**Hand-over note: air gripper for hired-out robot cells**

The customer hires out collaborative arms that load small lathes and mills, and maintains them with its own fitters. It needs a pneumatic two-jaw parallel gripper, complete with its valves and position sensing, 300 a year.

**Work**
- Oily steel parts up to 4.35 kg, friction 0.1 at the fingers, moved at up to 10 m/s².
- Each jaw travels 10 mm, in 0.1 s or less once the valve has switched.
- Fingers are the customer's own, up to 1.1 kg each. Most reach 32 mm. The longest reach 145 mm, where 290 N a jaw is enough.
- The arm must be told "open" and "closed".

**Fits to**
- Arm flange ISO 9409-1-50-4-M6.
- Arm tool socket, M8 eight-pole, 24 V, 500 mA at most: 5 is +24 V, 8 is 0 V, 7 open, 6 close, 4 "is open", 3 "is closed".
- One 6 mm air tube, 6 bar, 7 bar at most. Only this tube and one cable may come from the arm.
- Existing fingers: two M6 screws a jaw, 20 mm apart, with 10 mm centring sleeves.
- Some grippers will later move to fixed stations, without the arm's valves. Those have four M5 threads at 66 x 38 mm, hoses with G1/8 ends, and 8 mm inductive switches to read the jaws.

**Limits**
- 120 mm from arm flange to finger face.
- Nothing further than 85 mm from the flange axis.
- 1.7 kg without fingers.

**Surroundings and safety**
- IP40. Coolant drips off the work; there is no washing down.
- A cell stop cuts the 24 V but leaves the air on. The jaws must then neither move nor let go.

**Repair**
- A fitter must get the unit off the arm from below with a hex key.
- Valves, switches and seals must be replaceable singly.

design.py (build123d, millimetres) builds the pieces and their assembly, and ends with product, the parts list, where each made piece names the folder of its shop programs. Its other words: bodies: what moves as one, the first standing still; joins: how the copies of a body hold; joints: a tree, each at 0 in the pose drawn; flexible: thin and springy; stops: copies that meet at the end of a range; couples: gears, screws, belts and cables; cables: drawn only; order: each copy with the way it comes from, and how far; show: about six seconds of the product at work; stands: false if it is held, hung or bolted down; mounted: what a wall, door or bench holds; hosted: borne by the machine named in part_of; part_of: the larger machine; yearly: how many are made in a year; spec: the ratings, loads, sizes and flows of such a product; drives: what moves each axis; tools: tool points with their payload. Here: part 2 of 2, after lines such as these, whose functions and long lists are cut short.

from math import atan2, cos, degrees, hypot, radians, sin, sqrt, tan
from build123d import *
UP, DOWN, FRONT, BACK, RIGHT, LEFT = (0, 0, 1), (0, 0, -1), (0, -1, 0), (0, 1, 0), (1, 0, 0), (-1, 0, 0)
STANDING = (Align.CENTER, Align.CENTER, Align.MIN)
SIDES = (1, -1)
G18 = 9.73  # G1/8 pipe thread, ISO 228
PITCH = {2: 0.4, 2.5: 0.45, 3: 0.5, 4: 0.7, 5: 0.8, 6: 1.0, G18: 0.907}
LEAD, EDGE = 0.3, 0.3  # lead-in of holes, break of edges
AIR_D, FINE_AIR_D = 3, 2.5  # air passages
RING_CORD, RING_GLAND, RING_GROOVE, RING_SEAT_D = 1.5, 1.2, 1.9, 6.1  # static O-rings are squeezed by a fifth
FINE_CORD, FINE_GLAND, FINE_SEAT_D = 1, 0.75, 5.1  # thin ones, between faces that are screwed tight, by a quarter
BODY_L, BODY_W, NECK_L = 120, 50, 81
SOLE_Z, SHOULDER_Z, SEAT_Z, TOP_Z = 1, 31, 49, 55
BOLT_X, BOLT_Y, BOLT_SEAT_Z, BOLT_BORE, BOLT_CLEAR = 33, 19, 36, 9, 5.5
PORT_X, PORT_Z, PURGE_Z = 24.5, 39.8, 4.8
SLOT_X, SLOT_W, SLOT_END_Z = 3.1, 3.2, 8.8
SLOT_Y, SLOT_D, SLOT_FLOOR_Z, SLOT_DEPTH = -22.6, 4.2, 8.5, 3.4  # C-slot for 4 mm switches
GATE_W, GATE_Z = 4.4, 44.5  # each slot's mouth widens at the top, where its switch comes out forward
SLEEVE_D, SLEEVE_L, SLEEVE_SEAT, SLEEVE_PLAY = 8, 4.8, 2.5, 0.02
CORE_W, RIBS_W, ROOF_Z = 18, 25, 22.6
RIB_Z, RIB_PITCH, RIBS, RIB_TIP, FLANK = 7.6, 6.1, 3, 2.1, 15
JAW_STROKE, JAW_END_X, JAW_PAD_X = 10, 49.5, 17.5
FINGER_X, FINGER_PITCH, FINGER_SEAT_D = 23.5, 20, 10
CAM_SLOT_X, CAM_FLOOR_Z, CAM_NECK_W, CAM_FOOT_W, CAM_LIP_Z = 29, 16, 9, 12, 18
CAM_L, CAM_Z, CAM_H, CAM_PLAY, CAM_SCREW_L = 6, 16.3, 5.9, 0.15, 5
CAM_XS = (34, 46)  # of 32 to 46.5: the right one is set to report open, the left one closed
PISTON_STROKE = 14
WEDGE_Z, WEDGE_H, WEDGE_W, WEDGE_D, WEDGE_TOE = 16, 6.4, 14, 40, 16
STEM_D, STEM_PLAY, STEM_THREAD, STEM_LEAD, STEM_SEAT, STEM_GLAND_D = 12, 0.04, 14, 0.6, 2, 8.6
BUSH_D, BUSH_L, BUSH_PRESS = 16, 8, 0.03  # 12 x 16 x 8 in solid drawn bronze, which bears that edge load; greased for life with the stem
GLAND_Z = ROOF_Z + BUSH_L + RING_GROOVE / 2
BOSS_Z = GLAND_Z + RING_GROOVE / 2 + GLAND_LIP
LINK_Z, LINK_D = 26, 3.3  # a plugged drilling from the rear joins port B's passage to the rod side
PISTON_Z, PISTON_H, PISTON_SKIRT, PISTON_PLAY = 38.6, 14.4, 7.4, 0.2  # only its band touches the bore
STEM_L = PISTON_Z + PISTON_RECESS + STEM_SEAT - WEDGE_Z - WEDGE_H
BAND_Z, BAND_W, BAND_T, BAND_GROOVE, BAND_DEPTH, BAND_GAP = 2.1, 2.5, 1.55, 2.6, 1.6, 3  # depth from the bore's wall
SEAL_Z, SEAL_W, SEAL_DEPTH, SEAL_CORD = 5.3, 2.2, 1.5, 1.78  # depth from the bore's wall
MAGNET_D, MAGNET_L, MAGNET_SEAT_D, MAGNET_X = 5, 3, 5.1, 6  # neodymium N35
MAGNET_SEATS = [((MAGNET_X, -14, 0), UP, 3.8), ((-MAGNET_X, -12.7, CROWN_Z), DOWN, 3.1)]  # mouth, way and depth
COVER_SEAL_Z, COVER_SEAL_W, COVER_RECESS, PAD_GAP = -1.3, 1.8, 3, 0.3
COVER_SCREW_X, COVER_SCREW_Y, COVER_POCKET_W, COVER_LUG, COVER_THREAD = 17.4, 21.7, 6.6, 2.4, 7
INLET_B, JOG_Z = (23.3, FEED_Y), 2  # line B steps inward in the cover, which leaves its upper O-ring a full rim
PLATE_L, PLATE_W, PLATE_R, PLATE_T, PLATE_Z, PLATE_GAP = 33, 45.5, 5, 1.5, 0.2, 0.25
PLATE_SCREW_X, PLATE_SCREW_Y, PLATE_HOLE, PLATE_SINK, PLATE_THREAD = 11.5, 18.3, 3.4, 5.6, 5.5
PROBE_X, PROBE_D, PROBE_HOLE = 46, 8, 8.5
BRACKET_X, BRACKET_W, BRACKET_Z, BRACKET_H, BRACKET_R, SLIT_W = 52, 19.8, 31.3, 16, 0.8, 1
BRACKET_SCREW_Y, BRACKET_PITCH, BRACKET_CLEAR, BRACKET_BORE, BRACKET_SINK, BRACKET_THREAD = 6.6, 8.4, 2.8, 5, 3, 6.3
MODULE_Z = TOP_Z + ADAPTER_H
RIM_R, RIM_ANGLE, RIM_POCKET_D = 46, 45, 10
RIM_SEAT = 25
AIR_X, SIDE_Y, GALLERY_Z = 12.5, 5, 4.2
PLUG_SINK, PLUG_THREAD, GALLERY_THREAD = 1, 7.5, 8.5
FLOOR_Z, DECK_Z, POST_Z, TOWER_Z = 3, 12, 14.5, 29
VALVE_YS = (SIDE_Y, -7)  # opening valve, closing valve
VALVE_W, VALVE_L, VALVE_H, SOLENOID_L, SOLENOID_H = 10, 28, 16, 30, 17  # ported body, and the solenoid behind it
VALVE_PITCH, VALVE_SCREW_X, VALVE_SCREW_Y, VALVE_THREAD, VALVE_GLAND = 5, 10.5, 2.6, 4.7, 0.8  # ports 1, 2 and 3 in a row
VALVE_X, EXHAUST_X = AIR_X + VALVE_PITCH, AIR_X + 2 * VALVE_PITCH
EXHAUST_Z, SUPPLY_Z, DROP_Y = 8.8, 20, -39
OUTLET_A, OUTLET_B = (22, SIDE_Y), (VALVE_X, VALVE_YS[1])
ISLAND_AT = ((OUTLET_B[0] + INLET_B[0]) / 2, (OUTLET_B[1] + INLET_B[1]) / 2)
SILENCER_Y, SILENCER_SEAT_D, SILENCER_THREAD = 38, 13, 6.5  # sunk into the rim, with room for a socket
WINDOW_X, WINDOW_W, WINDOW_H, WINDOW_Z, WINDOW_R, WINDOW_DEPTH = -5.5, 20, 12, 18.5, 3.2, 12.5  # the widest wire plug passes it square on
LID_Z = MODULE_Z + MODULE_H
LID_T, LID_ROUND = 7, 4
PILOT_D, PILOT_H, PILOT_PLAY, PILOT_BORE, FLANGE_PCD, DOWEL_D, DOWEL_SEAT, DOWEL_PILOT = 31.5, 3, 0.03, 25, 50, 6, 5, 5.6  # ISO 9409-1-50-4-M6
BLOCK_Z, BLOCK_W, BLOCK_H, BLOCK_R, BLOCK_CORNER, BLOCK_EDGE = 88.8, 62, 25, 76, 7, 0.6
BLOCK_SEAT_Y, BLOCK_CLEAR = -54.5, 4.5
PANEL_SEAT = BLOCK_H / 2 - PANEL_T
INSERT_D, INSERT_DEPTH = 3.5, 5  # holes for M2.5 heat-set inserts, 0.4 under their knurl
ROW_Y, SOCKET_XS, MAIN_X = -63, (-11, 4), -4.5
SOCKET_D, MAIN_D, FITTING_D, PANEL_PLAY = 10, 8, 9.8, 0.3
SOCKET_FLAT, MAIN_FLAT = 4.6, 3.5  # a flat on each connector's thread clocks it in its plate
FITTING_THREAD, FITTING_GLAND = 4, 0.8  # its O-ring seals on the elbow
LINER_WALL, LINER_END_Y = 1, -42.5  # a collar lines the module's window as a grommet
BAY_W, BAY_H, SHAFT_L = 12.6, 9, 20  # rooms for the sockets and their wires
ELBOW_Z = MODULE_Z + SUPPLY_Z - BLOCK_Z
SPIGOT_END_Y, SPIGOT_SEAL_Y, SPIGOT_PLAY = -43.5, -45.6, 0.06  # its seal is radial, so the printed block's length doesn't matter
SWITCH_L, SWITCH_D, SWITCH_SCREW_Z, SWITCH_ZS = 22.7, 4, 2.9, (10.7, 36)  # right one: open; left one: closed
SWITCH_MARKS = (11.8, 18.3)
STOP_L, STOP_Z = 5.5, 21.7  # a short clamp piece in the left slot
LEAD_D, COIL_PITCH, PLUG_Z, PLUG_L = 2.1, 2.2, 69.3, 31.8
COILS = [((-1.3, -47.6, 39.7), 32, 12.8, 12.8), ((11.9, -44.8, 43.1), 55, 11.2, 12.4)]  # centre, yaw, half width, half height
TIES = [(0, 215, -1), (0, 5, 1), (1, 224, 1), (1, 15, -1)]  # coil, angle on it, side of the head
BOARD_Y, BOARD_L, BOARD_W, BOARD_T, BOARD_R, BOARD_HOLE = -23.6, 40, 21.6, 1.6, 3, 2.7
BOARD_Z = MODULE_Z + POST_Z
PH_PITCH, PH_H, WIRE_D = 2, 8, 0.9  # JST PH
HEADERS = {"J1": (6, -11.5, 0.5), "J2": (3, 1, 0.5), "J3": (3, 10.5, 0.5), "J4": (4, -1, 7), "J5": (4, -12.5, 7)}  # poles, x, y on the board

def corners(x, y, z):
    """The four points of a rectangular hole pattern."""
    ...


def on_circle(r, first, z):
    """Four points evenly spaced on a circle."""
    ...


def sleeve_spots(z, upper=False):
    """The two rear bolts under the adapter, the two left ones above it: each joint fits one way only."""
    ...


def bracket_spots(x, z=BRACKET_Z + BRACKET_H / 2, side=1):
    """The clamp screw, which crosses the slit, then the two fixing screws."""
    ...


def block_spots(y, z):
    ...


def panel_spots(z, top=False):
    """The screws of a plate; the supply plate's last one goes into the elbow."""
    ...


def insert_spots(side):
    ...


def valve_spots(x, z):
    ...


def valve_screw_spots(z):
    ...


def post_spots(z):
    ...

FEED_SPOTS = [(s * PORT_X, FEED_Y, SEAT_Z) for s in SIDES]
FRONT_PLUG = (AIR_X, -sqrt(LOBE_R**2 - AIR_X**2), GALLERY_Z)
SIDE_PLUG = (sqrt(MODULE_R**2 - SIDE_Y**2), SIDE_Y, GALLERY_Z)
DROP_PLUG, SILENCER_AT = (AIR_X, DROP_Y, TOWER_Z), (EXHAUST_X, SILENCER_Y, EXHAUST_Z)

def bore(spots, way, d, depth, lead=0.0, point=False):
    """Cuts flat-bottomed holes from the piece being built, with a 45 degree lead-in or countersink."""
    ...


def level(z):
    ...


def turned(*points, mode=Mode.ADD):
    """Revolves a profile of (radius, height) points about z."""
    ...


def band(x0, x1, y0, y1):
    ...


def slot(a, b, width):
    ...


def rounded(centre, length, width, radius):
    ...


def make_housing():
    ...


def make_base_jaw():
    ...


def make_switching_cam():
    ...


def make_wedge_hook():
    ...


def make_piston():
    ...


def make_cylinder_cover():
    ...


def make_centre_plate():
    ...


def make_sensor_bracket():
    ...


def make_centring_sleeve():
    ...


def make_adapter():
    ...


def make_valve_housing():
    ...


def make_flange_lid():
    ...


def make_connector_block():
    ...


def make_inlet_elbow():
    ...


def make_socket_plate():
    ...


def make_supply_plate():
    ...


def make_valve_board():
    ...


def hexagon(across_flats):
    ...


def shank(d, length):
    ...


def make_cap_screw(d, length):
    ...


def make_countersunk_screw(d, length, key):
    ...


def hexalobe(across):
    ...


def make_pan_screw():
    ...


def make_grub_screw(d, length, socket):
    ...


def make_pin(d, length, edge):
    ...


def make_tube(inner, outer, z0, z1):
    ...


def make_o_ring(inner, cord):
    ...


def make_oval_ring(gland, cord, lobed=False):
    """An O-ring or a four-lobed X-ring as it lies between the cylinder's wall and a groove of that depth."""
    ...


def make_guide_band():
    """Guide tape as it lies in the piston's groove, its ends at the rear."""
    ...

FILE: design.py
def make_stem_bush():
    with BuildPart() as bush:
        turned((STEM_D / 2, 0), ((BUSH_D + BUSH_PRESS) / 2, 0), ((BUSH_D + BUSH_PRESS) / 2, BUSH_L), (STEM_D / 2, BUSH_L))
        chamfer(bush.edges().filter_by(GeomType.CIRCLE), LEAD)
    return bush.part


def make_port_plug():
    with BuildPart() as plug:
        turned((0, -5.5), (4.3, -5.5), (G18 / 2, -5), (G18 / 2, 0), (6.7, 0), (6.7, 1.8), (6.3, 2.2), (3.2, 2.2), (2.4, 1.7), (0, 1.7))
        extrude(level(2.2) * hexagon(5), -4.5, mode=Mode.SUBTRACT)
    return plug.part


def make_slot_piece(length, marks=()):
    """A 4 mm switch or stop: a rib that shows in the slot's mouth and the thread of its clamp screw; a switch also has its lamp and two dimples."""
    with BuildPart() as piece:
        Cylinder(SWITCH_D / 2, length, align=STANDING)
        extrude(band(-1.45, 1.45, -2.2, 0), length)
        bore([(0, -2.2, SWITCH_SCREW_Z)], BACK, 2, 2 * SWITCH_D)
        if marks:
            bore([(0, -2.2, 5.4)], BACK, 0.8, 0.2)
            bore([(0, -2.2, z) for z in marks], BACK, 1.6, 0.15)
    return piece.part


def make_valve():
    """Sub-base valve, lying: the ported body with its gasket's recess and two screw holes, then the solenoid. Its origin is the mouth of port 2."""
    with BuildPart() as valve:
        Box(VALVE_L, VALVE_W, VALVE_H, align=STANDING)
        extrude(Plane.YZ.offset(-VALVE_L / 2) * rounded((0, (SOLENOID_H + 0.5) / 2), VALVE_W, SOLENOID_H - 0.5, 1), -SOLENOID_L)
        extrude(slot((-VALVE_PITCH, 0), (VALVE_PITCH, 0), 6.4), VALVE_GLAND, mode=Mode.SUBTRACT)
        bore([(k * VALVE_PITCH, 0, 0) for k in (-1, 0, 1)], UP, FINE_AIR_D, 4)
        bore([(s * VALVE_SCREW_X, s * VALVE_SCREW_Y, 0) for s in SIDES], UP, 2.7, VALVE_H)
    return valve.part


def make_valve_gasket():
    with BuildPart() as gasket:
        with BuildSketch():
            with GridLocations(VALVE_PITCH, 1, 3, 1):
                Circle(3)
                Circle(AIR_D / 2, mode=Mode.SUBTRACT)
        extrude(amount=FINE_CORD / 2, both=True)
    return gasket.part


def make_silencer():
    with BuildPart() as silencer:
        turned(*shank(5, 5), (2.5, 0), (3.4, 0), (3.4, 3.8), (2.6, 4.6), (0, 4.6))
        extrude(hexagon(8), 3.4)
        bore([(0, 0, -5)], UP, AIR_D, 8)
    return silencer.part


def make_fitting():
    with BuildPart() as fitting:
        turned(*shank(5, FITTING_THREAD), (2.5, 0), (FITTING_D / 2, 0), (FITTING_D / 2, 14.4), (3.7, 14.4), (3.7, 12), (4.1, 12), (4.1, 11), (3.05, 11), (3.05, 2), (0, 2))
        revolve(Plane.XZ * band(3, 4.3, 0, FITTING_GLAND), Axis.Z, mode=Mode.SUBTRACT)
        extrude(level(2) * hexagon(2.5), -2 - FITTING_THREAD, mode=Mode.SUBTRACT)
    return fitting.part


def make_release_collar():
    with BuildPart() as collar:
        turned((3.05, 11), (4.1, 11), (4.1, 12), (3.7, 12), (3.7, 14.9), (5.5, 14.9), (5.5, 17), (3.05, 17))
        fillet(collar.edges().group_by(Axis.Z)[-1].sort_by(SortBy.RADIUS)[-1], 0.8)
    return collar.part


def make_panel_nut(d, across_flats):
    with BuildPart() as nut:
        extrude(hexagon(across_flats), 2.3)
        r = across_flats / 2
        turned((d / 2, 0), (r, 0), (1.12 * r, 0.35), (1.12 * r, 1.95), (r, 2.3), (d / 2, 2.3), mode=Mode.INTERSECT)
    return nut.part


SOCKET_PINS = [(-1.7, -0.6), (1.7, -0.6), (0, 1.4)]  # poles 1 (+24 V), 3 (0 V) and, at the apex, 4 (signal), to IEC 60947-5-2
MAIN_PIN_R, MAIN_PIN_STEP = 1.8, 360 / 7  # poles 1 to 7 stand round pole 8
MAIN_PINS = {**{k + 1: (MAIN_PIN_R * cos(radians(k * MAIN_PIN_STEP)), -MAIN_PIN_R * sin(radians(k * MAIN_PIN_STEP))) for k in range(7)}, 8: (0, 0)}
MAIN_WIRES = [(5, "grey"), (8, "red"), (7, "blue"), (6, "pink"), (4, "yellow"), (3, "green")]  # pole and DIN 47100 colour, in the order of J1
SOCKET_L, SOCKET_TAIL, MAIN_TAIL = BLOCK_Z - PANEL_SEAT - PLUG_Z, 4, 4


def make_sensor_socket():
    """M8 x 1 socket to IEC 61076-2-104, fitted from inside. Its origin is the face of its flange."""
    r = SOCKET_D / 2
    with BuildPart() as socket:
        turned((4, -SOCKET_L), (r, -SOCKET_L), (r, 0), (6, 0), (6, 1.5), (3.5, 1.5), (3.5, SOCKET_TAIL), (0, SOCKET_TAIL),
               (0, 0.5 - SOCKET_L), (2.6, 0.5 - SOCKET_L), (2.6, 6 - SOCKET_L), (4, 6 - SOCKET_L))
        extrude(band(-r, r, SOCKET_FLAT, SOCKET_D), -SOCKET_L, mode=Mode.SUBTRACT)
        bore([(x, y, 0.5 - SOCKET_L) for x, y in SOCKET_PINS], UP, 1, 5)
    return socket.part


def make_main_connector():
    """M8 x 1 eight-pole plug to IEC 61076-2-104, for the cable to the arm's tool socket."""
    with BuildPart() as connector:
        turned((0, -MAIN_TAIL), (3.5, -MAIN_TAIL), (3.5, -1.5), (5.4, -1.5), (5.4, 0), (MAIN_D / 2, 0), (MAIN_D / 2, 9), (3.6, 9.4), (2.9, 9.4), (2.9, 3), (0, 3))
        extrude(band(-MAIN_D, MAIN_D, MAIN_FLAT, MAIN_D), 9.4, mode=Mode.SUBTRACT)
        with Locations(*[(x, y, 3) for x, y in MAIN_PINS.values()]):
            Cylinder(0.3, 4.5, align=STANDING)
    return connector.part


def make_plug_nut():
    """The knurled coupling screw of an M8 x 1 plug. Its origin is the socket's mouth."""
    with BuildPart() as nut:
        turned((3.3, 4), (4, 4), (4, -1.6), (4.6, -1.6), (5, -2), (5, -8), (4.6, -8.4), (3.3, -8.4))
        with BuildSketch(level(-1.6)):
            with PolarLocations(5.1, 28):
                Rectangle(0.45, 0.45, rotation=45)
        extrude(amount=-7, mode=Mode.SUBTRACT)
        for z in range(3, 8):
            turned((4.85, -z), (5.15, 0.3 - z), (5.15, -0.3 - z), mode=Mode.SUBTRACT)
    return nut.part


def make_plug_body():
    """The moulded grip of the plug, with its ribbed bend relief."""
    with BuildPart() as body:
        turned((0, 0.5), (2.7, 0.5), (2.7, 4), (3.3, 4), (3.3, -8.4), (4, -8.4), (4, -12), (4.35, -12.5), (4.35, -16.7), (4.1, -17), (3.85, -21), (3.4, -29.8),
               (3.75, -30), (3.75, 0.4 - PLUG_L), (3.3, -PLUG_L), (0, -PLUG_L))
        for k in range(4):
            with BuildSketch(level(-21.6 - 2.2 * k)):
                Circle(5)
                Circle(2.5, mode=Mode.SUBTRACT)
                Rectangle(10, 1.2, rotation=90 * k, mode=Mode.SUBTRACT)
            extrude(amount=-1, mode=Mode.SUBTRACT)
    return body.part


def make_cable_tie():
    """Drawn tight round three turns of lead, which run along z."""
    with BuildPart() as tie:
        extrude(slot((-COIL_PITCH, 0), (COIL_PITCH, 0), LEAD_D + 1.8), 1.25, both=True)
        with Locations(Location((5, 1.7, 0), (0, 0, 30))):
            Box(4, 4.2, 4.4)
            Box(1.2, 4.2, 2.6, mode=Mode.SUBTRACT)
        extrude(slot((-COIL_PITCH, 0), (COIL_PITCH, 0), LEAD_D + 0.1), 3, both=True, mode=Mode.SUBTRACT)
    return tie.part


def make_header(poles):
    """JST PH header, open at the top, with the keyway in its front wall."""
    length = PH_PITCH * (poles - 1) + 3.9
    with BuildPart() as header:
        Box(length, 4.5, 6, align=STANDING)
        extrude(level(1.7) * band(0.5 - length / 2, length / 2 - 0.5, -1.75, 1.75), 5, mode=Mode.SUBTRACT)
        extrude(level(1.7) * band(-0.6, 0.6, -3, 0), 5, mode=Mode.SUBTRACT)
    return header.part


def make_wire_plug(poles):
    length = PH_PITCH * (poles - 1) + 3.9
    with BuildPart() as plug:
        extrude(level(1.7) * band(0.5 - length / 2, length / 2 - 0.5, -1.75, 1.75), 4.3)
        extrude(level(1.7) * band(-0.5, 0.5, -2.25, 0), 4.3)
        extrude(level(6) * band(-length / 2, length / 2, -2.25, 2.25), PH_H - 6)
    return plug.part


# Leads and wires


def on_coil(k, angle, step=0.0, out=0.0):
    """A point of coil k and the lead's direction there; step counts turns outward from the middle one, out is toward the front."""
    centre, yaw, wide, high = COILS[k]
    across, a = Vector(cos(radians(yaw)), sin(radians(yaw)), 0), radians(angle)
    spoke = across * cos(a) + Vector(UP) * sin(a)
    point = Vector(centre) + across * wide * cos(a) + Vector(UP) * high * sin(a) + spoke * step * COIL_PITCH + across.cross(Vector(UP)) * out
    return point, (across * -wide * sin(a) + Vector(UP) * high * cos(a)).normalized()


def tie_place(k, angle, side):
    point, along = on_coil(k, angle)
    spoke = on_coil(k, angle, 1)[0] - point
    return Location(Plane(point, x_dir=spoke - along * spoke.dot(along), z_dir=along * side))


def through(*points):
    return [["frame", [round(v, 2) for v in point], [round(v, 3) for v in way]] for point, way in points]


def sensor_lead(k):
    """From plug k round its coil, three turns inward, then over into the slot of its switch."""
    x = SIDES[k] * SLOT_X
    turns = [on_coil(k, angle, 1 - turn) for turn in range(3) for angle in (-30, 10, 50, 90, 130, 170, 200, 230)]
    arch = ([((5, -31, 53.5), (-0.3, 1, 0))], [((13, -29.5, 60), (-0.4, 0.2, 0.9)), ((4, -25.5, 68.5), (-0.9, 0.4, 0))])[k]
    return through(((SOCKET_XS[k], ROW_Y, PLUG_Z - PLUG_L), DOWN), on_coil(k, (275, 270)[k], 1.3, 1.5), *turns, on_coil(k, 300, -0.5, -2.4), on_coil(k, 360, 0, -3.6),
                   *arch, ((x, SLOT_Y, (45, 60.5)[k]), DOWN), ((x, SLOT_Y, SWITCH_ZS[k] + SWITCH_L), DOWN))


def header_place(name):
    return Location((HEADERS[name][1], BOARD_Y + HEADERS[name][2], BOARD_Z + BOARD_T))


def pole(name, n):
    """Where wire n enters the plug on a header."""
    return header_place(name).position + Vector(PH_PITCH * (n - (HEADERS[name][0] - 1) / 2), 0, PH_H)


def panel_wire(start, way, lane, row, name, n):
    """From a connector in the block through the window, in one of six lanes and four rows, to a plug on the board."""
    x, z, end = WINDOW_X + 1.6 * (lane - 2.5), MODULE_Z + WINDOW_Z + row, pole(name, n)
    return through((start, way), ((x, ROW_Y + BAY_W / 2, z), BACK), ((x, LINER_END_Y, z), BACK), (end + Vector(0, -4.5 - row / 2, 4.5 + row / 2), BACK), (end, DOWN))


def valve_wire(k, n):
    """From the end of valve k's solenoid round a half turn to its plug on the board; the rear valve's wires pass over the front one's."""
    lane, end = 1.1 * (n - 1.5), pole(("J4", "J5")[k], n)
    start, rise = Vector(VALVE_X - VALVE_L / 2 - SOLENOID_L, VALVE_YS[k] + lane, end.Z + 3.5), (5, 3.5)[k]
    back = Vector(start.X, end.Y - lane, end.Z + rise)
    apex = (start + back) / 2 + Vector(LEFT) * (start.Y - back.Y) / 2
    return through((start, LEFT), (apex, FRONT), (back, RIGHT), ((end.X - rise, back.Y, back.Z), RIGHT), (end, DOWN))


def through_window(name):
    """A wire plug's way from its header, out through the module's window."""
    spot = header_place(name).position
    return [[0, 0, PH_H], [WINDOW_X - spot.X, DROP_Y + 1 - spot.Y, 0], [0, 0, MODULE_Z + WINDOW_Z - spot.Z - 1.6 * PH_H], [0, -25, 0]]


def at(spot, way=UP):
    """Places a piece's origin on a spot with its z along a way."""
    return Location(Plane(spot, z_dir=way))


def names(piece, first, last=None):
    return [f"{piece}-{n}" for n in range(first, (last or first) + 1)]


if __name__ == "__main__":
    jaw, cam, bracket, sleeve = make_base_jaw(), make_switching_cam(), make_sensor_bracket(), make_centring_sleeve()
    cam_screw, cover_screw, bracket_screw, valve_screw = make_grub_screw(3, CAM_SCREW_L, hexagon(1.5)), make_cap_screw(3, 8), make_cap_screw(2.5, 14), make_cap_screw(2.5, 20)
    body_screw, rim_screw, block_screw = make_cap_screw(5, 45), make_cap_screw(5, 12), make_cap_screw(4, 16)
    plate_screw, flange_screw, pan_screw = make_countersunk_screw(2.5, 6, 1.5), make_countersunk_screw(6, 14, 4), make_pan_screw()
    sealing_screw, switch_screw = make_grub_screw(5, 5, hexalobe(3.3)), make_grub_screw(2, 4, hexagon(0.9))
    magnet, port_plug, port_washer, insert = make_pin(MAGNET_D, MAGNET_L, 0.15), make_port_plug(), make_tube(9.8, 13.2, 0, 0.5), make_tube(2.5, INSERT_D, -4, 0)
    face_ring, feed_ring, fitting_ring, valve_gasket = make_o_ring(3, RING_CORD), make_o_ring(3, FINE_CORD), make_o_ring(6.5, FINE_CORD), make_valve_gasket()
    switch, valve, socket, socket_nut = make_slot_piece(SWITCH_L, SWITCH_MARKS), make_valve(), make_sensor_socket(), make_panel_nut(SOCKET_D, 11)
    plug_nut, plug_body, tie = make_plug_nut(), make_plug_body(), make_cable_tie()
    headers, wire_plugs = {n: make_header(n) for n in (3, 4, 6)}, {n: make_wire_plug(n) for n in (3, 4, 6)}
    ends = [Rot(0, 0, 0), Rot(0, 0, 180)]
    module, block = Pos(0, 0, MODULE_Z), Pos(0, 0, BLOCK_Z)
    in_slots = [Pos(s * SLOT_X, SLOT_Y - (SLOT_D - SWITCH_D) / 2, z) for s, z in (*zip(SIDES, SWITCH_ZS), (-1, STOP_Z))]

    assembly = Compound(children=[
        Location() * make_housing(),  # Housing-1
        *[end * jaw for end in ends],  # Base jaw
        *[end * Pos(x, 0, CAM_Z) * cam for end, x in zip(ends, CAM_XS)],  # Switching cam
        *[end * Pos(x, 0, CAM_FLOOR_Z + CAM_SCREW_L) * cam_screw for end, x in zip(ends, CAM_XS)],  # Cam screw
        Location((0, 0, WEDGE_Z)) * make_wedge_hook(),  # Wedge hook-1
        Location((0, 0, ROOF_Z)) * make_stem_bush(),  # Stem bush-1
        Location((0, 0, GLAND_Z)) * make_o_ring(11.5, RING_CORD),  # Rod seal-1
        Location((0, 0, WEDGE_Z + WEDGE_H + STEM_L - FINE_GLAND / 2)) * fitting_ring,  # Stem O-ring-1
        Location((0, 0, PISTON_Z)) * make_piston(),  # Piston-1
        Location((0, 0, PISTON_Z + SEAL_Z)) * make_oval_ring(SEAL_DEPTH, SEAL_CORD, lobed=True),  # Piston seal-1
        Location((0, 0, PISTON_Z + BAND_Z)) * make_guide_band(),  # Guide band-1
        *[Pos(0, 0, PISTON_Z) * at(spot, way) * Pos(0, 0, depth - MAGNET_L) * magnet for spot, way, depth in MAGNET_SEATS],  # Magnet
        Location((0, 0, PISTON_Z + PISTON_H)) * make_countersunk_screw(6, 16, 4),  # Piston screw-1
        *[Pos(0, 0, -FINE_GLAND / 2) * at(spot) * feed_ring for spot in FEED_SPOTS],  # Feed O-ring
        Location((0, 0, SEAT_Z)) * make_cylinder_cover(),  # Cylinder cover-1
        Location((0, 0, SEAT_Z + COVER_SEAL_Z)) * make_oval_ring(RING_GLAND, RING_CORD),  # Cover seal-1
        *[at(spot) * cover_screw for spot in corners(COVER_SCREW_X, COVER_SCREW_Y, SEAT_Z + COVER_LUG)],  # Cover screw
        Location((0, 0, PLATE_Z)) * make_centre_plate(),  # Centre plate-1
        *[at(spot, DOWN) * plate_screw for spot in corners(PLATE_SCREW_X, PLATE_SCREW_Y, PLATE_Z)],  # Plate screw
        *[end * Pos(PROBE_X, 0, BRACKET_Z) * bracket for end in ends],  # Sensor bracket
        *[end * at(spot, RIGHT) * bracket_screw for end in ends for spot in bracket_spots(BRACKET_X - BRACKET_SINK)],  # Bracket screw
        *[at((s * PORT_X, -BODY_W / 2, PORT_Z), FRONT) * port_washer for s in SIDES],  # Port washer
        *[at((s * PORT_X, -BODY_W / 2 - 0.5, PORT_Z), FRONT) * port_plug for s in SIDES],  # Port plug
        at((0, -BODY_W / 2 + 0.2, PURGE_Z), FRONT) * sealing_screw,  # Grub screw-1
        module * Pos(0, 0, -0.2) * at(DROP_PLUG) * sealing_screw,  # Grub screw-2
        module * Pos(-PLUG_SINK, 0, 0) * at(SIDE_PLUG, RIGHT) * sealing_screw,  # Grub screw-3
        at((PORT_X, BODY_W / 2 - 0.2, LINK_Z), BACK) * sealing_screw,  # Grub screw-4
        module * Pos(0, PLUG_SINK, 0) * at(FRONT_PLUG, FRONT) * make_grub_screw(6, 6, hexalobe(3.9)),  # Gallery plug-1
        *[place * switch for place in in_slots[:2]],  # Magnetic switch
        in_slots[2] * make_slot_piece(STOP_L),  # Switch stop-1
        *[place * at((0, -1.95, SWITCH_SCREW_Z), FRONT) * switch_screw for place in in_slots],  # Switch screw
        *[at(spot) * sleeve for z in (TOP_Z, MODULE_Z) for spot in sleeve_spots(z - SLEEVE_SEAT, z == MODULE_Z)],  # Centring sleeve
        Location((0, 0, TOP_Z)) * make_adapter(),  # Adapter-1
        *[Location((*spot, TOP_Z - RING_GLAND / 2)) * face_ring for spot in (OUTLET_A, INLET_B)],  # Passage O-ring
        Location((*OUTLET_A, MODULE_Z - RING_GLAND / 2)) * face_ring,  # Passage O-ring-3
        Location((*ISLAND_AT, MODULE_Z - RING_GLAND / 2)) * make_o_ring(17, RING_CORD),  # Channel O-ring-1
        module * make_valve_housing(),  # Valve housing-1
        *[at(spot, DOWN) * body_screw for spot in corners(BOLT_X, BOLT_Y, BOLT_SEAT_Z)],  # Body screw
        *[module * Pos(spot) * valve for spot in valve_spots(VALVE_X, DECK_Z)],  # Solenoid valve
        *[module * Pos(spot) * valve_gasket for spot in valve_spots(VALVE_X, DECK_Z + VALVE_GLAND / 2)],  # Valve gasket
        *[module * at(spot) * valve_screw for spot in valve_screw_spots(DECK_Z + VALVE_H)],  # Valve screw
        module * at(SILENCER_AT, BACK) * make_silencer(),  # Silencer-1
        Location((0, BOARD_Y, BOARD_Z)) * make_valve_board(),  # Valve board-1
        *[module * at(spot) * pan_screw for spot in post_spots(POST_Z + BOARD_T)],  # Pan screw
        header_place("J1") * headers[6],  # Main header-1
        *[header_place(name) * headers[3] for name in ("J2", "J3")],  # Sensor header
        *[header_place(name) * headers[4] for name in ("J4", "J5")],  # Coil header
        header_place("J1") * wire_plugs[6],  # Main wire plug-1
        *[header_place(name) * wire_plugs[3] for name in ("J2", "J3")],  # Sensor wire plug
        *[header_place(name) * wire_plugs[4] for name in ("J4", "J5")],  # Coil wire plug
        block * make_inlet_elbow(),  # Inlet elbow-1
        block * at((AIR_X, SPIGOT_SEAL_Y, ELBOW_Z), FRONT) * make_o_ring(5.5, RING_CORD),  # Inlet O-ring-1
        block * make_connector_block(),  # Connector block-1
        *[block * at(spot, FRONT) * block_screw for spot in block_spots(BLOCK_SEAT_Y, 0)],  # Block screw
        *[block * at(spot, (0, 0, s)) * insert for s in SIDES for spot in insert_spots(s)],  # Plate insert
        block * Pos(0, 0, PANEL_SEAT) * make_supply_plate(),  # Supply plate-1
        block * Pos(0, 0, -BLOCK_H / 2) * make_socket_plate(),  # Socket plate-1
        *[block * at(spot, (0, 0, s)) * pan_screw for s in SIDES for spot in panel_spots(s * BLOCK_H / 2, top=s > 0)],  # Pan screw
        block * Pos(AIR_X, ROW_Y, PANEL_SEAT) * make_fitting(),  # Air fitting-1
        block * Pos(AIR_X, ROW_Y, PANEL_SEAT) * make_release_collar(),  # Release collar-1
        block * Pos(AIR_X, ROW_Y, PANEL_SEAT + FITTING_GLAND / 2) * fitting_ring,  # Fitting O-ring-1
        block * Pos(MAIN_X, ROW_Y, PANEL_SEAT) * make_main_connector(),  # Main connector-1
        block * Pos(MAIN_X, ROW_Y, BLOCK_H / 2) * make_panel_nut(MAIN_D, 10),  # Main connector nut-1
        *[block * Pos(x, ROW_Y, -PANEL_SEAT) * socket for x in SOCKET_XS],  # Sensor socket
        *[block * at((x, ROW_Y, -BLOCK_H / 2), DOWN) * socket_nut for x in SOCKET_XS],  # Socket nut
        *[Location((x, ROW_Y, PLUG_Z)) * plug_nut for x in SOCKET_XS],  # Plug nut
        *[Location((x, ROW_Y, PLUG_Z)) * plug_body for x in SOCKET_XS],  # Sensor plug
        *[tie_place(*place) * tie for place in TIES],  # Cable tie
        Location((0, 0, LID_Z)) * make_flange_lid(),  # Flange lid-1
        Location((0, FLANGE_PCD / 2, LID_Z + LID_T - DOWEL_SEAT)) * make_pin(DOWEL_D, 10, 0.6),  # Dowel-1
        *[at(spot, DOWN) * flange_screw for spot in on_circle(FLANGE_PCD / 2, RIM_ANGLE, LID_Z)],  # Flange screw
        *[module * at(spot, DOWN) * rim_screw for spot in on_circle(RIM_R, RIM_ANGLE, RIM_SEAT)],  # Rim screw
    ])


def made(folder, material, finish):
    return {"folder": folder, "material": material, "finish": finish}


def bought(name, material, finish, grams, *threads):
    return {"bought": name, "material": material, "finish": finish, "grams": grams, **({"threads": list(threads)} if threads else {})}


def thread(male, d, pitch, z0, z1):
    return {"male": male, "d": d, "pitch": pitch, "from": [0, 0, z0], "to": [0, 0, z1]}


def put(copies, way=None, travel=20, **more):
    return {"put": copies, **({"from": list(way), "travel": travel} if way else {}), **more}


def jaw_copies(n):
    return [f"Base jaw-{n}", f"Switching cam-{n}", f"Cam screw-{n}"]


HARD_COAT, NBR = "#aeab80 anodised aluminium", "rubber NBR"
STAINLESS = {"material": "stainless steel 304", "finish": "stainless steel"}  # A2, for the centre plate and the robot flange, where coolant off the work may creep in
SENSOR_PLUG, FITTING = "M8 3-pole moulded cable plug, straight", "push-in fitting M5 for 6 mm tube, with sealing ring"
VALVE = "3/2 sub-base solenoid valve, 10 mm wide, piloted, latching, 100 l/min, 1.5 to 7 bar, set and reset coils 24 V 1 W, with gasket"
SLOT_THREAD = {"male": False, "d": 2, "pitch": PITCH[2], "from": [0, -2.2, SWITCH_SCREW_Z], "to": [0, SWITCH_D / 2, SWITCH_SCREW_Z]}
COLOURS = ["brown", "blue", "black", "white"]

product = {
    "name": "Pneumatic parallel gripper with valve module and sensors",
    "yearly": 300,
    "part_of": "collaborative robot arm",
    "stands": False,
    "mounted": ["Flange lid-1"],
    "pieces": {
        "Housing": made("housing", "aluminium 7075-T6", HARD_COAT),
        "Base jaw": made("base_jaw", "case-hardening steel 16MnCr5", "blackened steel"),
        "Switching cam": made("switching_cam", "steel C45", "blackened steel"),
        "Wedge hook": made("wedge_hook", "case-hardening steel 16MnCr5", "blackened steel"),
        "Piston": made("piston", "aluminium 6061-T6", "anodised aluminium"),
        "Cylinder cover": made("cylinder_cover", "aluminium 7075-T6", "#8c8258 anodised aluminium"),
        "Centre plate": made("centre_plate", "stainless steel 304", "stainless steel"),
        "Sensor bracket": made("sensor_bracket", "acetal (POM)", "black plastic"),
        "Centring sleeve": made("centring_sleeve", "bearing steel 100Cr6", "blackened steel"),
        "Adapter": made("adapter", "aluminium 6061-T6", HARD_COAT),
        "Valve housing": made("valve_housing", "aluminium 6061-T6", HARD_COAT),
        "Flange lid": made("flange_lid", "aluminium 7075-T6", HARD_COAT),
        "Inlet elbow": made("inlet_elbow", "aluminium 6061-T6", "anodised aluminium"),
        "Valve board": made("valve_board", "FR4", "green"),
        "Connector block": made("connector_block", "PA12", "#2b2c36 plastic"),
        "Socket plate": made("socket_plate", "aluminium 5052-H32", "#1c2430 anodised"),
        "Supply plate": made("supply_plate", "aluminium 5052-H32", "#1c2430 anodised"),
        "Cam screw": {"bought": "ISO4026 M3x5"},
        "Valve screw": {"bought": "ISO4762 M2.5x20", "finish": "zinc steel"},
        "Cover screw": {"bought": "ISO4762 M3x8", "finish": "zinc steel"},
        "Bracket screw": {"bought": "ISO4762 M2.5x14", "finish": "zinc steel"},
        "Body screw": {"bought": "ISO4762 M5x45", "finish": "zinc steel"},
        "Rim screw": {"bought": "ISO4762 M5x12", "finish": "zinc steel"},
        "Block screw": {"bought": "ISO4762 M4x16"},
        "Piston screw": {"bought": "ISO10642 M6x16"},
        "Plate screw": {"bought": "ISO10642 M2.5x6", **STAINLESS},
        "Flange screw": {"bought": "ISO10642 M6x14", "hosted": True, **STAINLESS},
        "Grub screw": bought("hexalobular set screw M5x5, coated with thread sealant", "steel", "blackened steel", 0.5, thread(True, 5, PITCH[5], 0, -5)),
        "Gallery plug": bought("hexalobular set screw M6x6, coated with thread sealant", "steel", "blackened steel", 0.9, thread(True, 6, PITCH[6], 0, -6)),
        "Switch screw": {"bought": "ISO4026 M2x4"},
        "Pan screw": bought("ISO 14583 hexalobular pan head screw M2.5x6", "steel", "zinc steel", 0.5, thread(True, 2.5, PITCH[2.5], 0, -6)),
        "Dowel": {"bought": "ISO2338 6x10", **STAINLESS},
        "Magnet": {"bought": "MAGNET 5x3"},
        "Plate insert": {"bought": "INSERT M2.5x4"},
        "Stem bush": bought("solid bronze plain bearing bush 12x16x8, CuSn8 R450, greased", "phosphor bronze", "bronze", 6.2),
        "Rod seal": {"bought": "ORING 11.5x1.5", "material": NBR},
        "Stem O-ring": {"bought": "ORING 6.5x1", "material": NBR},
        "Feed O-ring": {"bought": "ORING 3x1", "material": NBR},
        "Passage O-ring": {"bought": "ORING 3x1.5", "material": NBR},
        "Channel O-ring": {"bought": "ORING 17x1.5", "material": NBR},
        "Inlet O-ring": {"bought": "ORING 5.5x1.5", "material": NBR},
        "Fitting O-ring": {"bought": "ORING 6.5x1", "material": NBR},
        "Piston seal": bought("X-ring seal 44.17 x 1.78 NBR 70", NBR, "black rubber", 0.5),
        "Cover seal": bought("O-ring 47 x 1.5 NBR 70", NBR, "black rubber", 0.3),
        "Guide band": {**bought("bronze-filled PTFE piston guide tape 2.5 x 1.55, cut to length", "PTFE", "brown plastic", 1.8), "flexible": True},
        "Port plug": bought("blanking plug G1/8, low head", "steel", "zinc steel", 4.5, thread(True, G18, PITCH[G18], 0, -5.5)),
        "Port washer": bought("polyamide sealing washer for G1/8", "PA6", "white plastic", 0.04),
        # Each switch is sold with its clamp screw, lead and moulded plug, which are listed apart
        "Magnetic switch": bought("magnetic cylinder switch for 4 mm C-slot, PNP, 24 V 10 mA", "PA6", "black plastic", 1, SLOT_THREAD),
        "Switch stop": bought("stop for 4 mm C-slot", "PA6", "black plastic", 0.1, SLOT_THREAD),
        # The valves have the sizes of the 10 mm sub-base class; their port and screw pattern differs from maker to maker
        "Solenoid valve": bought(VALVE, "PBT-GF30", "light grey plastic", 30),
        "Valve gasket": bought(VALVE, NBR, "black rubber", 0.1),
        "Silencer": bought("sintered bronze silencer M5", "sintered bronze", "bronze", 2, thread(True, 5, PITCH[5], 0, -5)),
        "Air fitting": bought(FITTING, "brass C360", "nickel", 5, thread(True, 5, PITCH[5], 0, -FITTING_THREAD)),
        "Release collar": bought(FITTING, "acetal (POM)", "#1e8cf0 plastic", 0.3),
        "Main connector": bought("M8 8-pole panel plug 30 V 1.5 A", "brass C360", "nickel", 3.5, thread(True, MAIN_D, 1, 0, 9.4)),
        "Main connector nut": bought("panel nut M8x1, 10 across flats", "brass C360", "nickel", 0.7, thread(False, MAIN_D, 1, 0, 2.3)),
        "Sensor socket": bought("M8 3-pole panel socket 60 V 3 A, rear mounted, M10x0.75", "brass C360", "nickel", 4, thread(True, SOCKET_D, 0.75, 0, -SOCKET_L), thread(False, 8, 1, -SOCKET_L, 6 - SOCKET_L)),
        "Socket nut": bought("panel nut M10x0.75, 11 across flats", "brass C360", "nickel", 0.6, thread(False, SOCKET_D, 0.75, 0, 2.3)),
        "Plug nut": bought(SENSOR_PLUG, "brass C360", "nickel", 3, thread(True, 8, 1, -1.6, 4)),
        "Sensor plug": bought(SENSOR_PLUG, "PVC", "black plastic", 2),
        "Cable tie": bought("cable tie 2.5 x 100, cut off", "PA6", "black plastic", 0.15),
        **{f"{use} {part}": bought(f"JST PH {poles}-pole connector 2 A", "PA6", "white plastic", 0.06 * poles)
           for use, poles in (("Main", 6), ("Sensor", 3), ("Coil", 4)) for part in ("header", "wire plug")},
    },
    "bodies": {
        "frame": ["Housing-1"],
        "piston": ["Piston-1", "Wedge hook-1", "Piston screw-1", "Piston seal-1", "Guide band-1", "Stem O-ring-1", *names("Magnet", 1, 2)],
        "right jaw": jaw_copies(1),
        "left jaw": jaw_copies(2),
    },

    "joins": [
        *[[copy, "Piston-1", "glue"] for copy in names("Magnet", 1, 2)],
        *[[copy, "Connector block-1", "press"] for copy in names("Plate insert", 1, 7)],  # knurled, and melted in hot
        *[[copy, "Valve board-1", "solder"] for copy in ["Main header-1", *names("Sensor header", 1, 2), *names("Coil header", 1, 2)]],
        ["Dowel-1", "Flange lid-1", "press"],
        ["Stem bush-1", "Housing-1", "press"],
        *[[f"Bracket screw-{n}", "Housing-1", "glue"] for n in (1, 4)],
        ["Piston screw-1", "Wedge hook-1", "glue"],
        *[[f"Grub screw-{n}", "Housing-1", "glue"] for n in (1, 4)],
        *[[copy, "Valve housing-1", "glue"] for copy in (*names("Grub screw", 2, 3), "Gallery plug-1")],
    ],
    "joints": [
        {"name": "piston", "type": "slide", "on": "frame", "moves": "piston", "at": [0, 0, GLAND_Z], "axis": DOWN, "range": [0, PISTON_STROKE]},
        {"name": "right jaw", "type": "slide", "on": "frame", "moves": "right jaw", "at": [BOLT_X, 0, RIB_Z + RIB_PITCH], "axis": RIGHT, "range": [0, JAW_STROKE]},
        {"name": "left jaw", "type": "slide", "on": "frame", "moves": "left jaw", "at": [-BOLT_X, 0, RIB_Z + RIB_PITCH], "axis": LEFT, "range": [0, JAW_STROKE]},
    ],
    "stops": [
        {"joint": "piston", "at": 0, "between": ["Piston-1", "Cylinder cover-1"]},
        {"joint": "piston", "at": PISTON_STROKE, "between": ["Piston-1", "Housing-1"]},
    ],
    "couples": [
        {"follows": "right jaw", "drive": "piston", "ratio": JAW_STROKE / PISTON_STROKE, "between": ["Base jaw-1", "Wedge hook-1"]},
        {"follows": "left jaw", "drive": "piston", "ratio": JAW_STROKE / PISTON_STROKE, "between": ["Base jaw-2", "Wedge hook-1"]},
    ],
    "drives": [{"joint": "piston", "by": ["Housing-1", "Piston-1"], "rated": 1045, "peak": 1220, "speed": 170}],  # the cylinder is cut in the housing; closing, at 6 and 7 bar, as fast as the valves let it
    "tools": [{"on": "Base jaw-1", "at": [FINGER_X + FINGER_PITCH / 2, 0, 0], "payload_kg": 4.35}],  # both jaws share the load through the user's fingers
    # Rail: 24 V DC from the arm's tool socket, 0.02 A at rest, 0.11 A during a command, fused at 0.5 A; main connector, six wires, J1 (+24 V, 0 V, open, close, is open, is closed).
    # The main connector's poles are the tool socket's, for a straight cable: 5 +24 V, 8 0 V, 7 open, 6 close, 4 is open, 3 is closed; 1 and 2, the analogue inputs, stay free.
    # Opening valve: J4, four wires. Closing valve: J5, four wires. Each coil takes 0.04 A, and a pulse of 50 ms throws it.
    # High-side switch Q1 ("open") sets the opening valve and resets the closing one; Q2 ("close") does the reverse.
    # Switch "open", 10 mA: its lead, socket X1, three wires, J2. Switch "closed", 10 mA: its lead, socket X2, three wires, J3.
    # The gripper has no brake, encoder, fan or stop button. The cell's stop cuts the rail; both valves stay latched, so jaws at rest neither move nor let go, but jaws in mid-stroke run on to the end and can crush a hand.
    # There is no grip spring: the grip lasts as long as the air supply does.
    "cables": [
        *[{"d": LEAD_D, "finish": "black rubber", "through": sensor_lead(k)} for k in range(2)],
        *[{"d": WIRE_D, "finish": f"{colour} plastic", "through": panel_wire(Vector(MAIN_X, ROW_Y, BLOCK_Z + PANEL_SEAT - MAIN_TAIL) + Vector(MAIN_PINS[pin]), DOWN, n, n % 2, "J1", n)}
          for n, (pin, colour) in enumerate(MAIN_WIRES)],
        *[{"d": WIRE_D, "finish": f"{COLOURS[n]} plastic", "through": panel_wire((SOCKET_XS[k] + x, ROW_Y + y, BLOCK_Z - PANEL_SEAT + SOCKET_TAIL), UP, 3 * k + n, (-1, -1, -2)[n], name, n)}
          for k, name in enumerate(("J2", "J3")) for n, (x, y) in enumerate(SOCKET_PINS)],
        *[{"d": WIRE_D, "finish": f"{COLOURS[n]} plastic", "through": valve_wire(k, n)} for k in range(2) for n in range(4)],
    ],
    "order": [
        put(["Housing-1"]),
        put(["Rod seal-1"], DOWN, 40),
        put(["Stem bush-1"], DOWN, 40),
        *[step for n, way in ((1, RIGHT), (2, LEFT)) for step in (
            {"group": f"jaw {n}", "steps": [put(names("Base jaw", n)), put(names("Switching cam", n), way, 25), put(names("Cam screw", n), UP)]},
            put([f"@jaw {n}"], way, 65))],
        # The stem enters its bush first; once the hooks are in the slots' mouths, the rising wedge draws the jaws in by itself
        put(["Wedge hook-1"], DOWN, 55, aside={copy: [s * (WEDGE_D / 2 + 1), 0, 0] for n, s in zip((1, 2), SIDES) for copy in jaw_copies(n)}),
        put(["Stem O-ring-1"], UP),
        {"group": "piston", "steps": [put(["Piston-1"]), put(["Magnet-1"], DOWN), put(["Magnet-2"], UP), put(["Piston seal-1"], UP), put(["Guide band-1"], in_place="wound")]},
        put(["@piston"], UP, 25),
        put(["Piston screw-1"], UP, 25),
        put(names("Feed O-ring", 1, 2), UP),
        {"group": "cover", "steps": [put(["Cylinder cover-1"]), put(["Cover seal-1"], DOWN)]},
        put(["@cover"], UP),
        put(names("Cover screw", 1, 4), UP),
        put(["Centre plate-1"], DOWN),
        put(names("Plate screw", 1, 4), DOWN),
        put(["Sensor bracket-1"], RIGHT, 30),
        put(names("Bracket screw", 1, 3), RIGHT, 30),
        put(["Sensor bracket-2"], LEFT, 30),
        put(names("Bracket screw", 4, 6), LEFT, 30),
        put(names("Port washer", 1, 2), FRONT),
        put([*names("Port plug", 1, 2), "Grub screw-1"], FRONT),
        put(["Grub screw-4"], BACK),
        put([*names("Centring sleeve", 1, 2), *names("Passage O-ring", 1, 2)], UP),
        put(["Adapter-1"], UP),
        put([*names("Centring sleeve", 3, 4), "Passage O-ring-3", "Channel O-ring-1"], UP),
        put(["Valve housing-1"], UP),
        put(names("Body screw", 1, 4), DOWN, 85),
        put(["Gallery plug-1"], FRONT),
        put(["Grub screw-2"], UP),
        put(["Grub screw-3"], RIGHT),
        put(["Silencer-1"], BACK),
        *[put([*names("Solenoid valve", n), *names("Valve gasket", n)], UP, 25) for n in (1, 2)],
        put(names("Valve screw", 1, 4), UP, 30),
        {"group": "board", "steps": [put(["Valve board-1"]), put(["Main header-1", *names("Sensor header", 1, 2), *names("Coil header", 1, 2)], UP)]},
        put(["@board"], UP, 25),
        put(names("Pan screw", 1, 2), UP, 25),
        put(names("Coil wire plug", 1, 2), UP),
        # The block is finished on the bench, with its wires hanging out of its collar; their plugs go in through the window, and the block follows
        {"group": "elbow", "steps": [put(["Inlet elbow-1"]), put(["Inlet O-ring-1"], BACK)]},
        {"group": "supply", "steps": [put(["Supply plate-1"]), put(["Main connector-1"], DOWN), put(["Main connector nut-1"], UP)]},
        {"group": "sockets", "steps": [put(["Socket plate-1"]), put(names("Sensor socket", 1, 2), UP), put(names("Socket nut", 1, 2), DOWN)]},
        {"group": "block", "steps": [
            put(["Connector block-1"]), put(names("Plate insert", 1, 3), UP), put(names("Plate insert", 4, 7), DOWN),
            put(["@elbow"], UP), put(["@supply"], UP), put(names("Pan screw", 3, 6), UP), put(["Fitting O-ring-1"], UP), put(["Air fitting-1", "Release collar-1"], UP),
            put(["@sockets"], DOWN), put(names("Pan screw", 7, 10), DOWN)]},
        *[put([copy], path=through_window(name)) for copy, name in zip(["Main wire plug-1", *names("Sensor wire plug", 1, 2)], HEADERS)],
        put(["@block"], FRONT),
        put(names("Block screw", 1, 4), FRONT, 40),
        *[put([copy], path=[[0, 0, GATE_Z - z], [0, -10, 0], [side * BODY_L / 2, 0, 0]])
          for copy, side, z in (("Switch stop-1", -1, STOP_Z), *zip(names("Magnetic switch", 1, 2), SIDES, SWITCH_ZS))],
        put(names("Switch screw", 1, 3), FRONT),
        *[put([*names("Plug nut", n), *names("Sensor plug", n)], DOWN) for n in (1, 2)],
        put(names("Cable tie", 1, 4), in_place="tied"),
        # On the arm the lid is bolted on first, and the rest is offered up to it
        {"group": "lid", "steps": [put(["Flange lid-1"]), put(["Dowel-1"], UP), put(names("Flange screw", 1, 4), DOWN)]},
        put(["@lid"], UP),
        put(names("Rim screw", 1, 4), DOWN, 40),
    ],
    "show": [{"move": {"piston": stroke}, "seconds": seconds} for seconds in (1.5, 1, 0.5) for stroke in (PISTON_STROKE, 0)],
    "spec": {
        "grams": 1500,  # a sum of the pieces: 0.8 kg for the gripper, 0.7 kg for adapter and valve module
        "size": [BODY_L, None, None],
        "volts": 24,
        "watts": 3,
        "ip": 40,
        "mates": [["Flange lid-1", "PCD 50"], ["Housing-1", "G1/8"], ["Base jaw-1", "M6"]],
        "work": [{"drive": "piston", "by": "fluid", "out": "right jaw", "travel": JAW_STROKE, "newtons": 870, "rated": 1045}],
        # Highest pressure, opening force, and closing force on a 32 mm finger and on the longest one
        "loads": [{"in": "Housing-1", "bar": 7}, {"joint": "right jaw", "newtons": 465}, {"joint": "left jaw", "newtons": 465},
                  {"on": "Base jaw-1", "newtons": 435, "way": RIGHT, "at": [FINGER_X + FINGER_PITCH / 2, 0, -32]},
                  {"on": "Base jaw-2", "newtons": 290, "way": LEFT, "at": [-FINGER_X - FINGER_PITCH / 2, 0, -145]}],
        # Supply to both valves, each valve to its side of the piston, and both exhausts to the silencer; each way ends at a port of a bought valve
        "flows": [{"of": "air", "bar": 6, "in": inlet, "out": outlet, "bore": 2} for inlet, outlet in (
            *[((AIR_X, ROW_Y, BLOCK_Z + BLOCK_H / 2 + 5), port) for port in valve_spots(AIR_X, MODULE_Z + DECK_Z + 2)],
            *zip(valve_spots(VALVE_X, MODULE_Z + DECK_Z + 2), ((*OUTLET_A, SEAT_Z + COVER_RECESS + 0.5), (PORT_X, 0, BOSS_Z))),
            *[(port, (EXHAUST_X, SILENCER_Y, MODULE_Z + EXHAUST_Z)) for port in valve_spots(EXHAUST_X, MODULE_Z + DECK_Z + 2)])],
    },
}
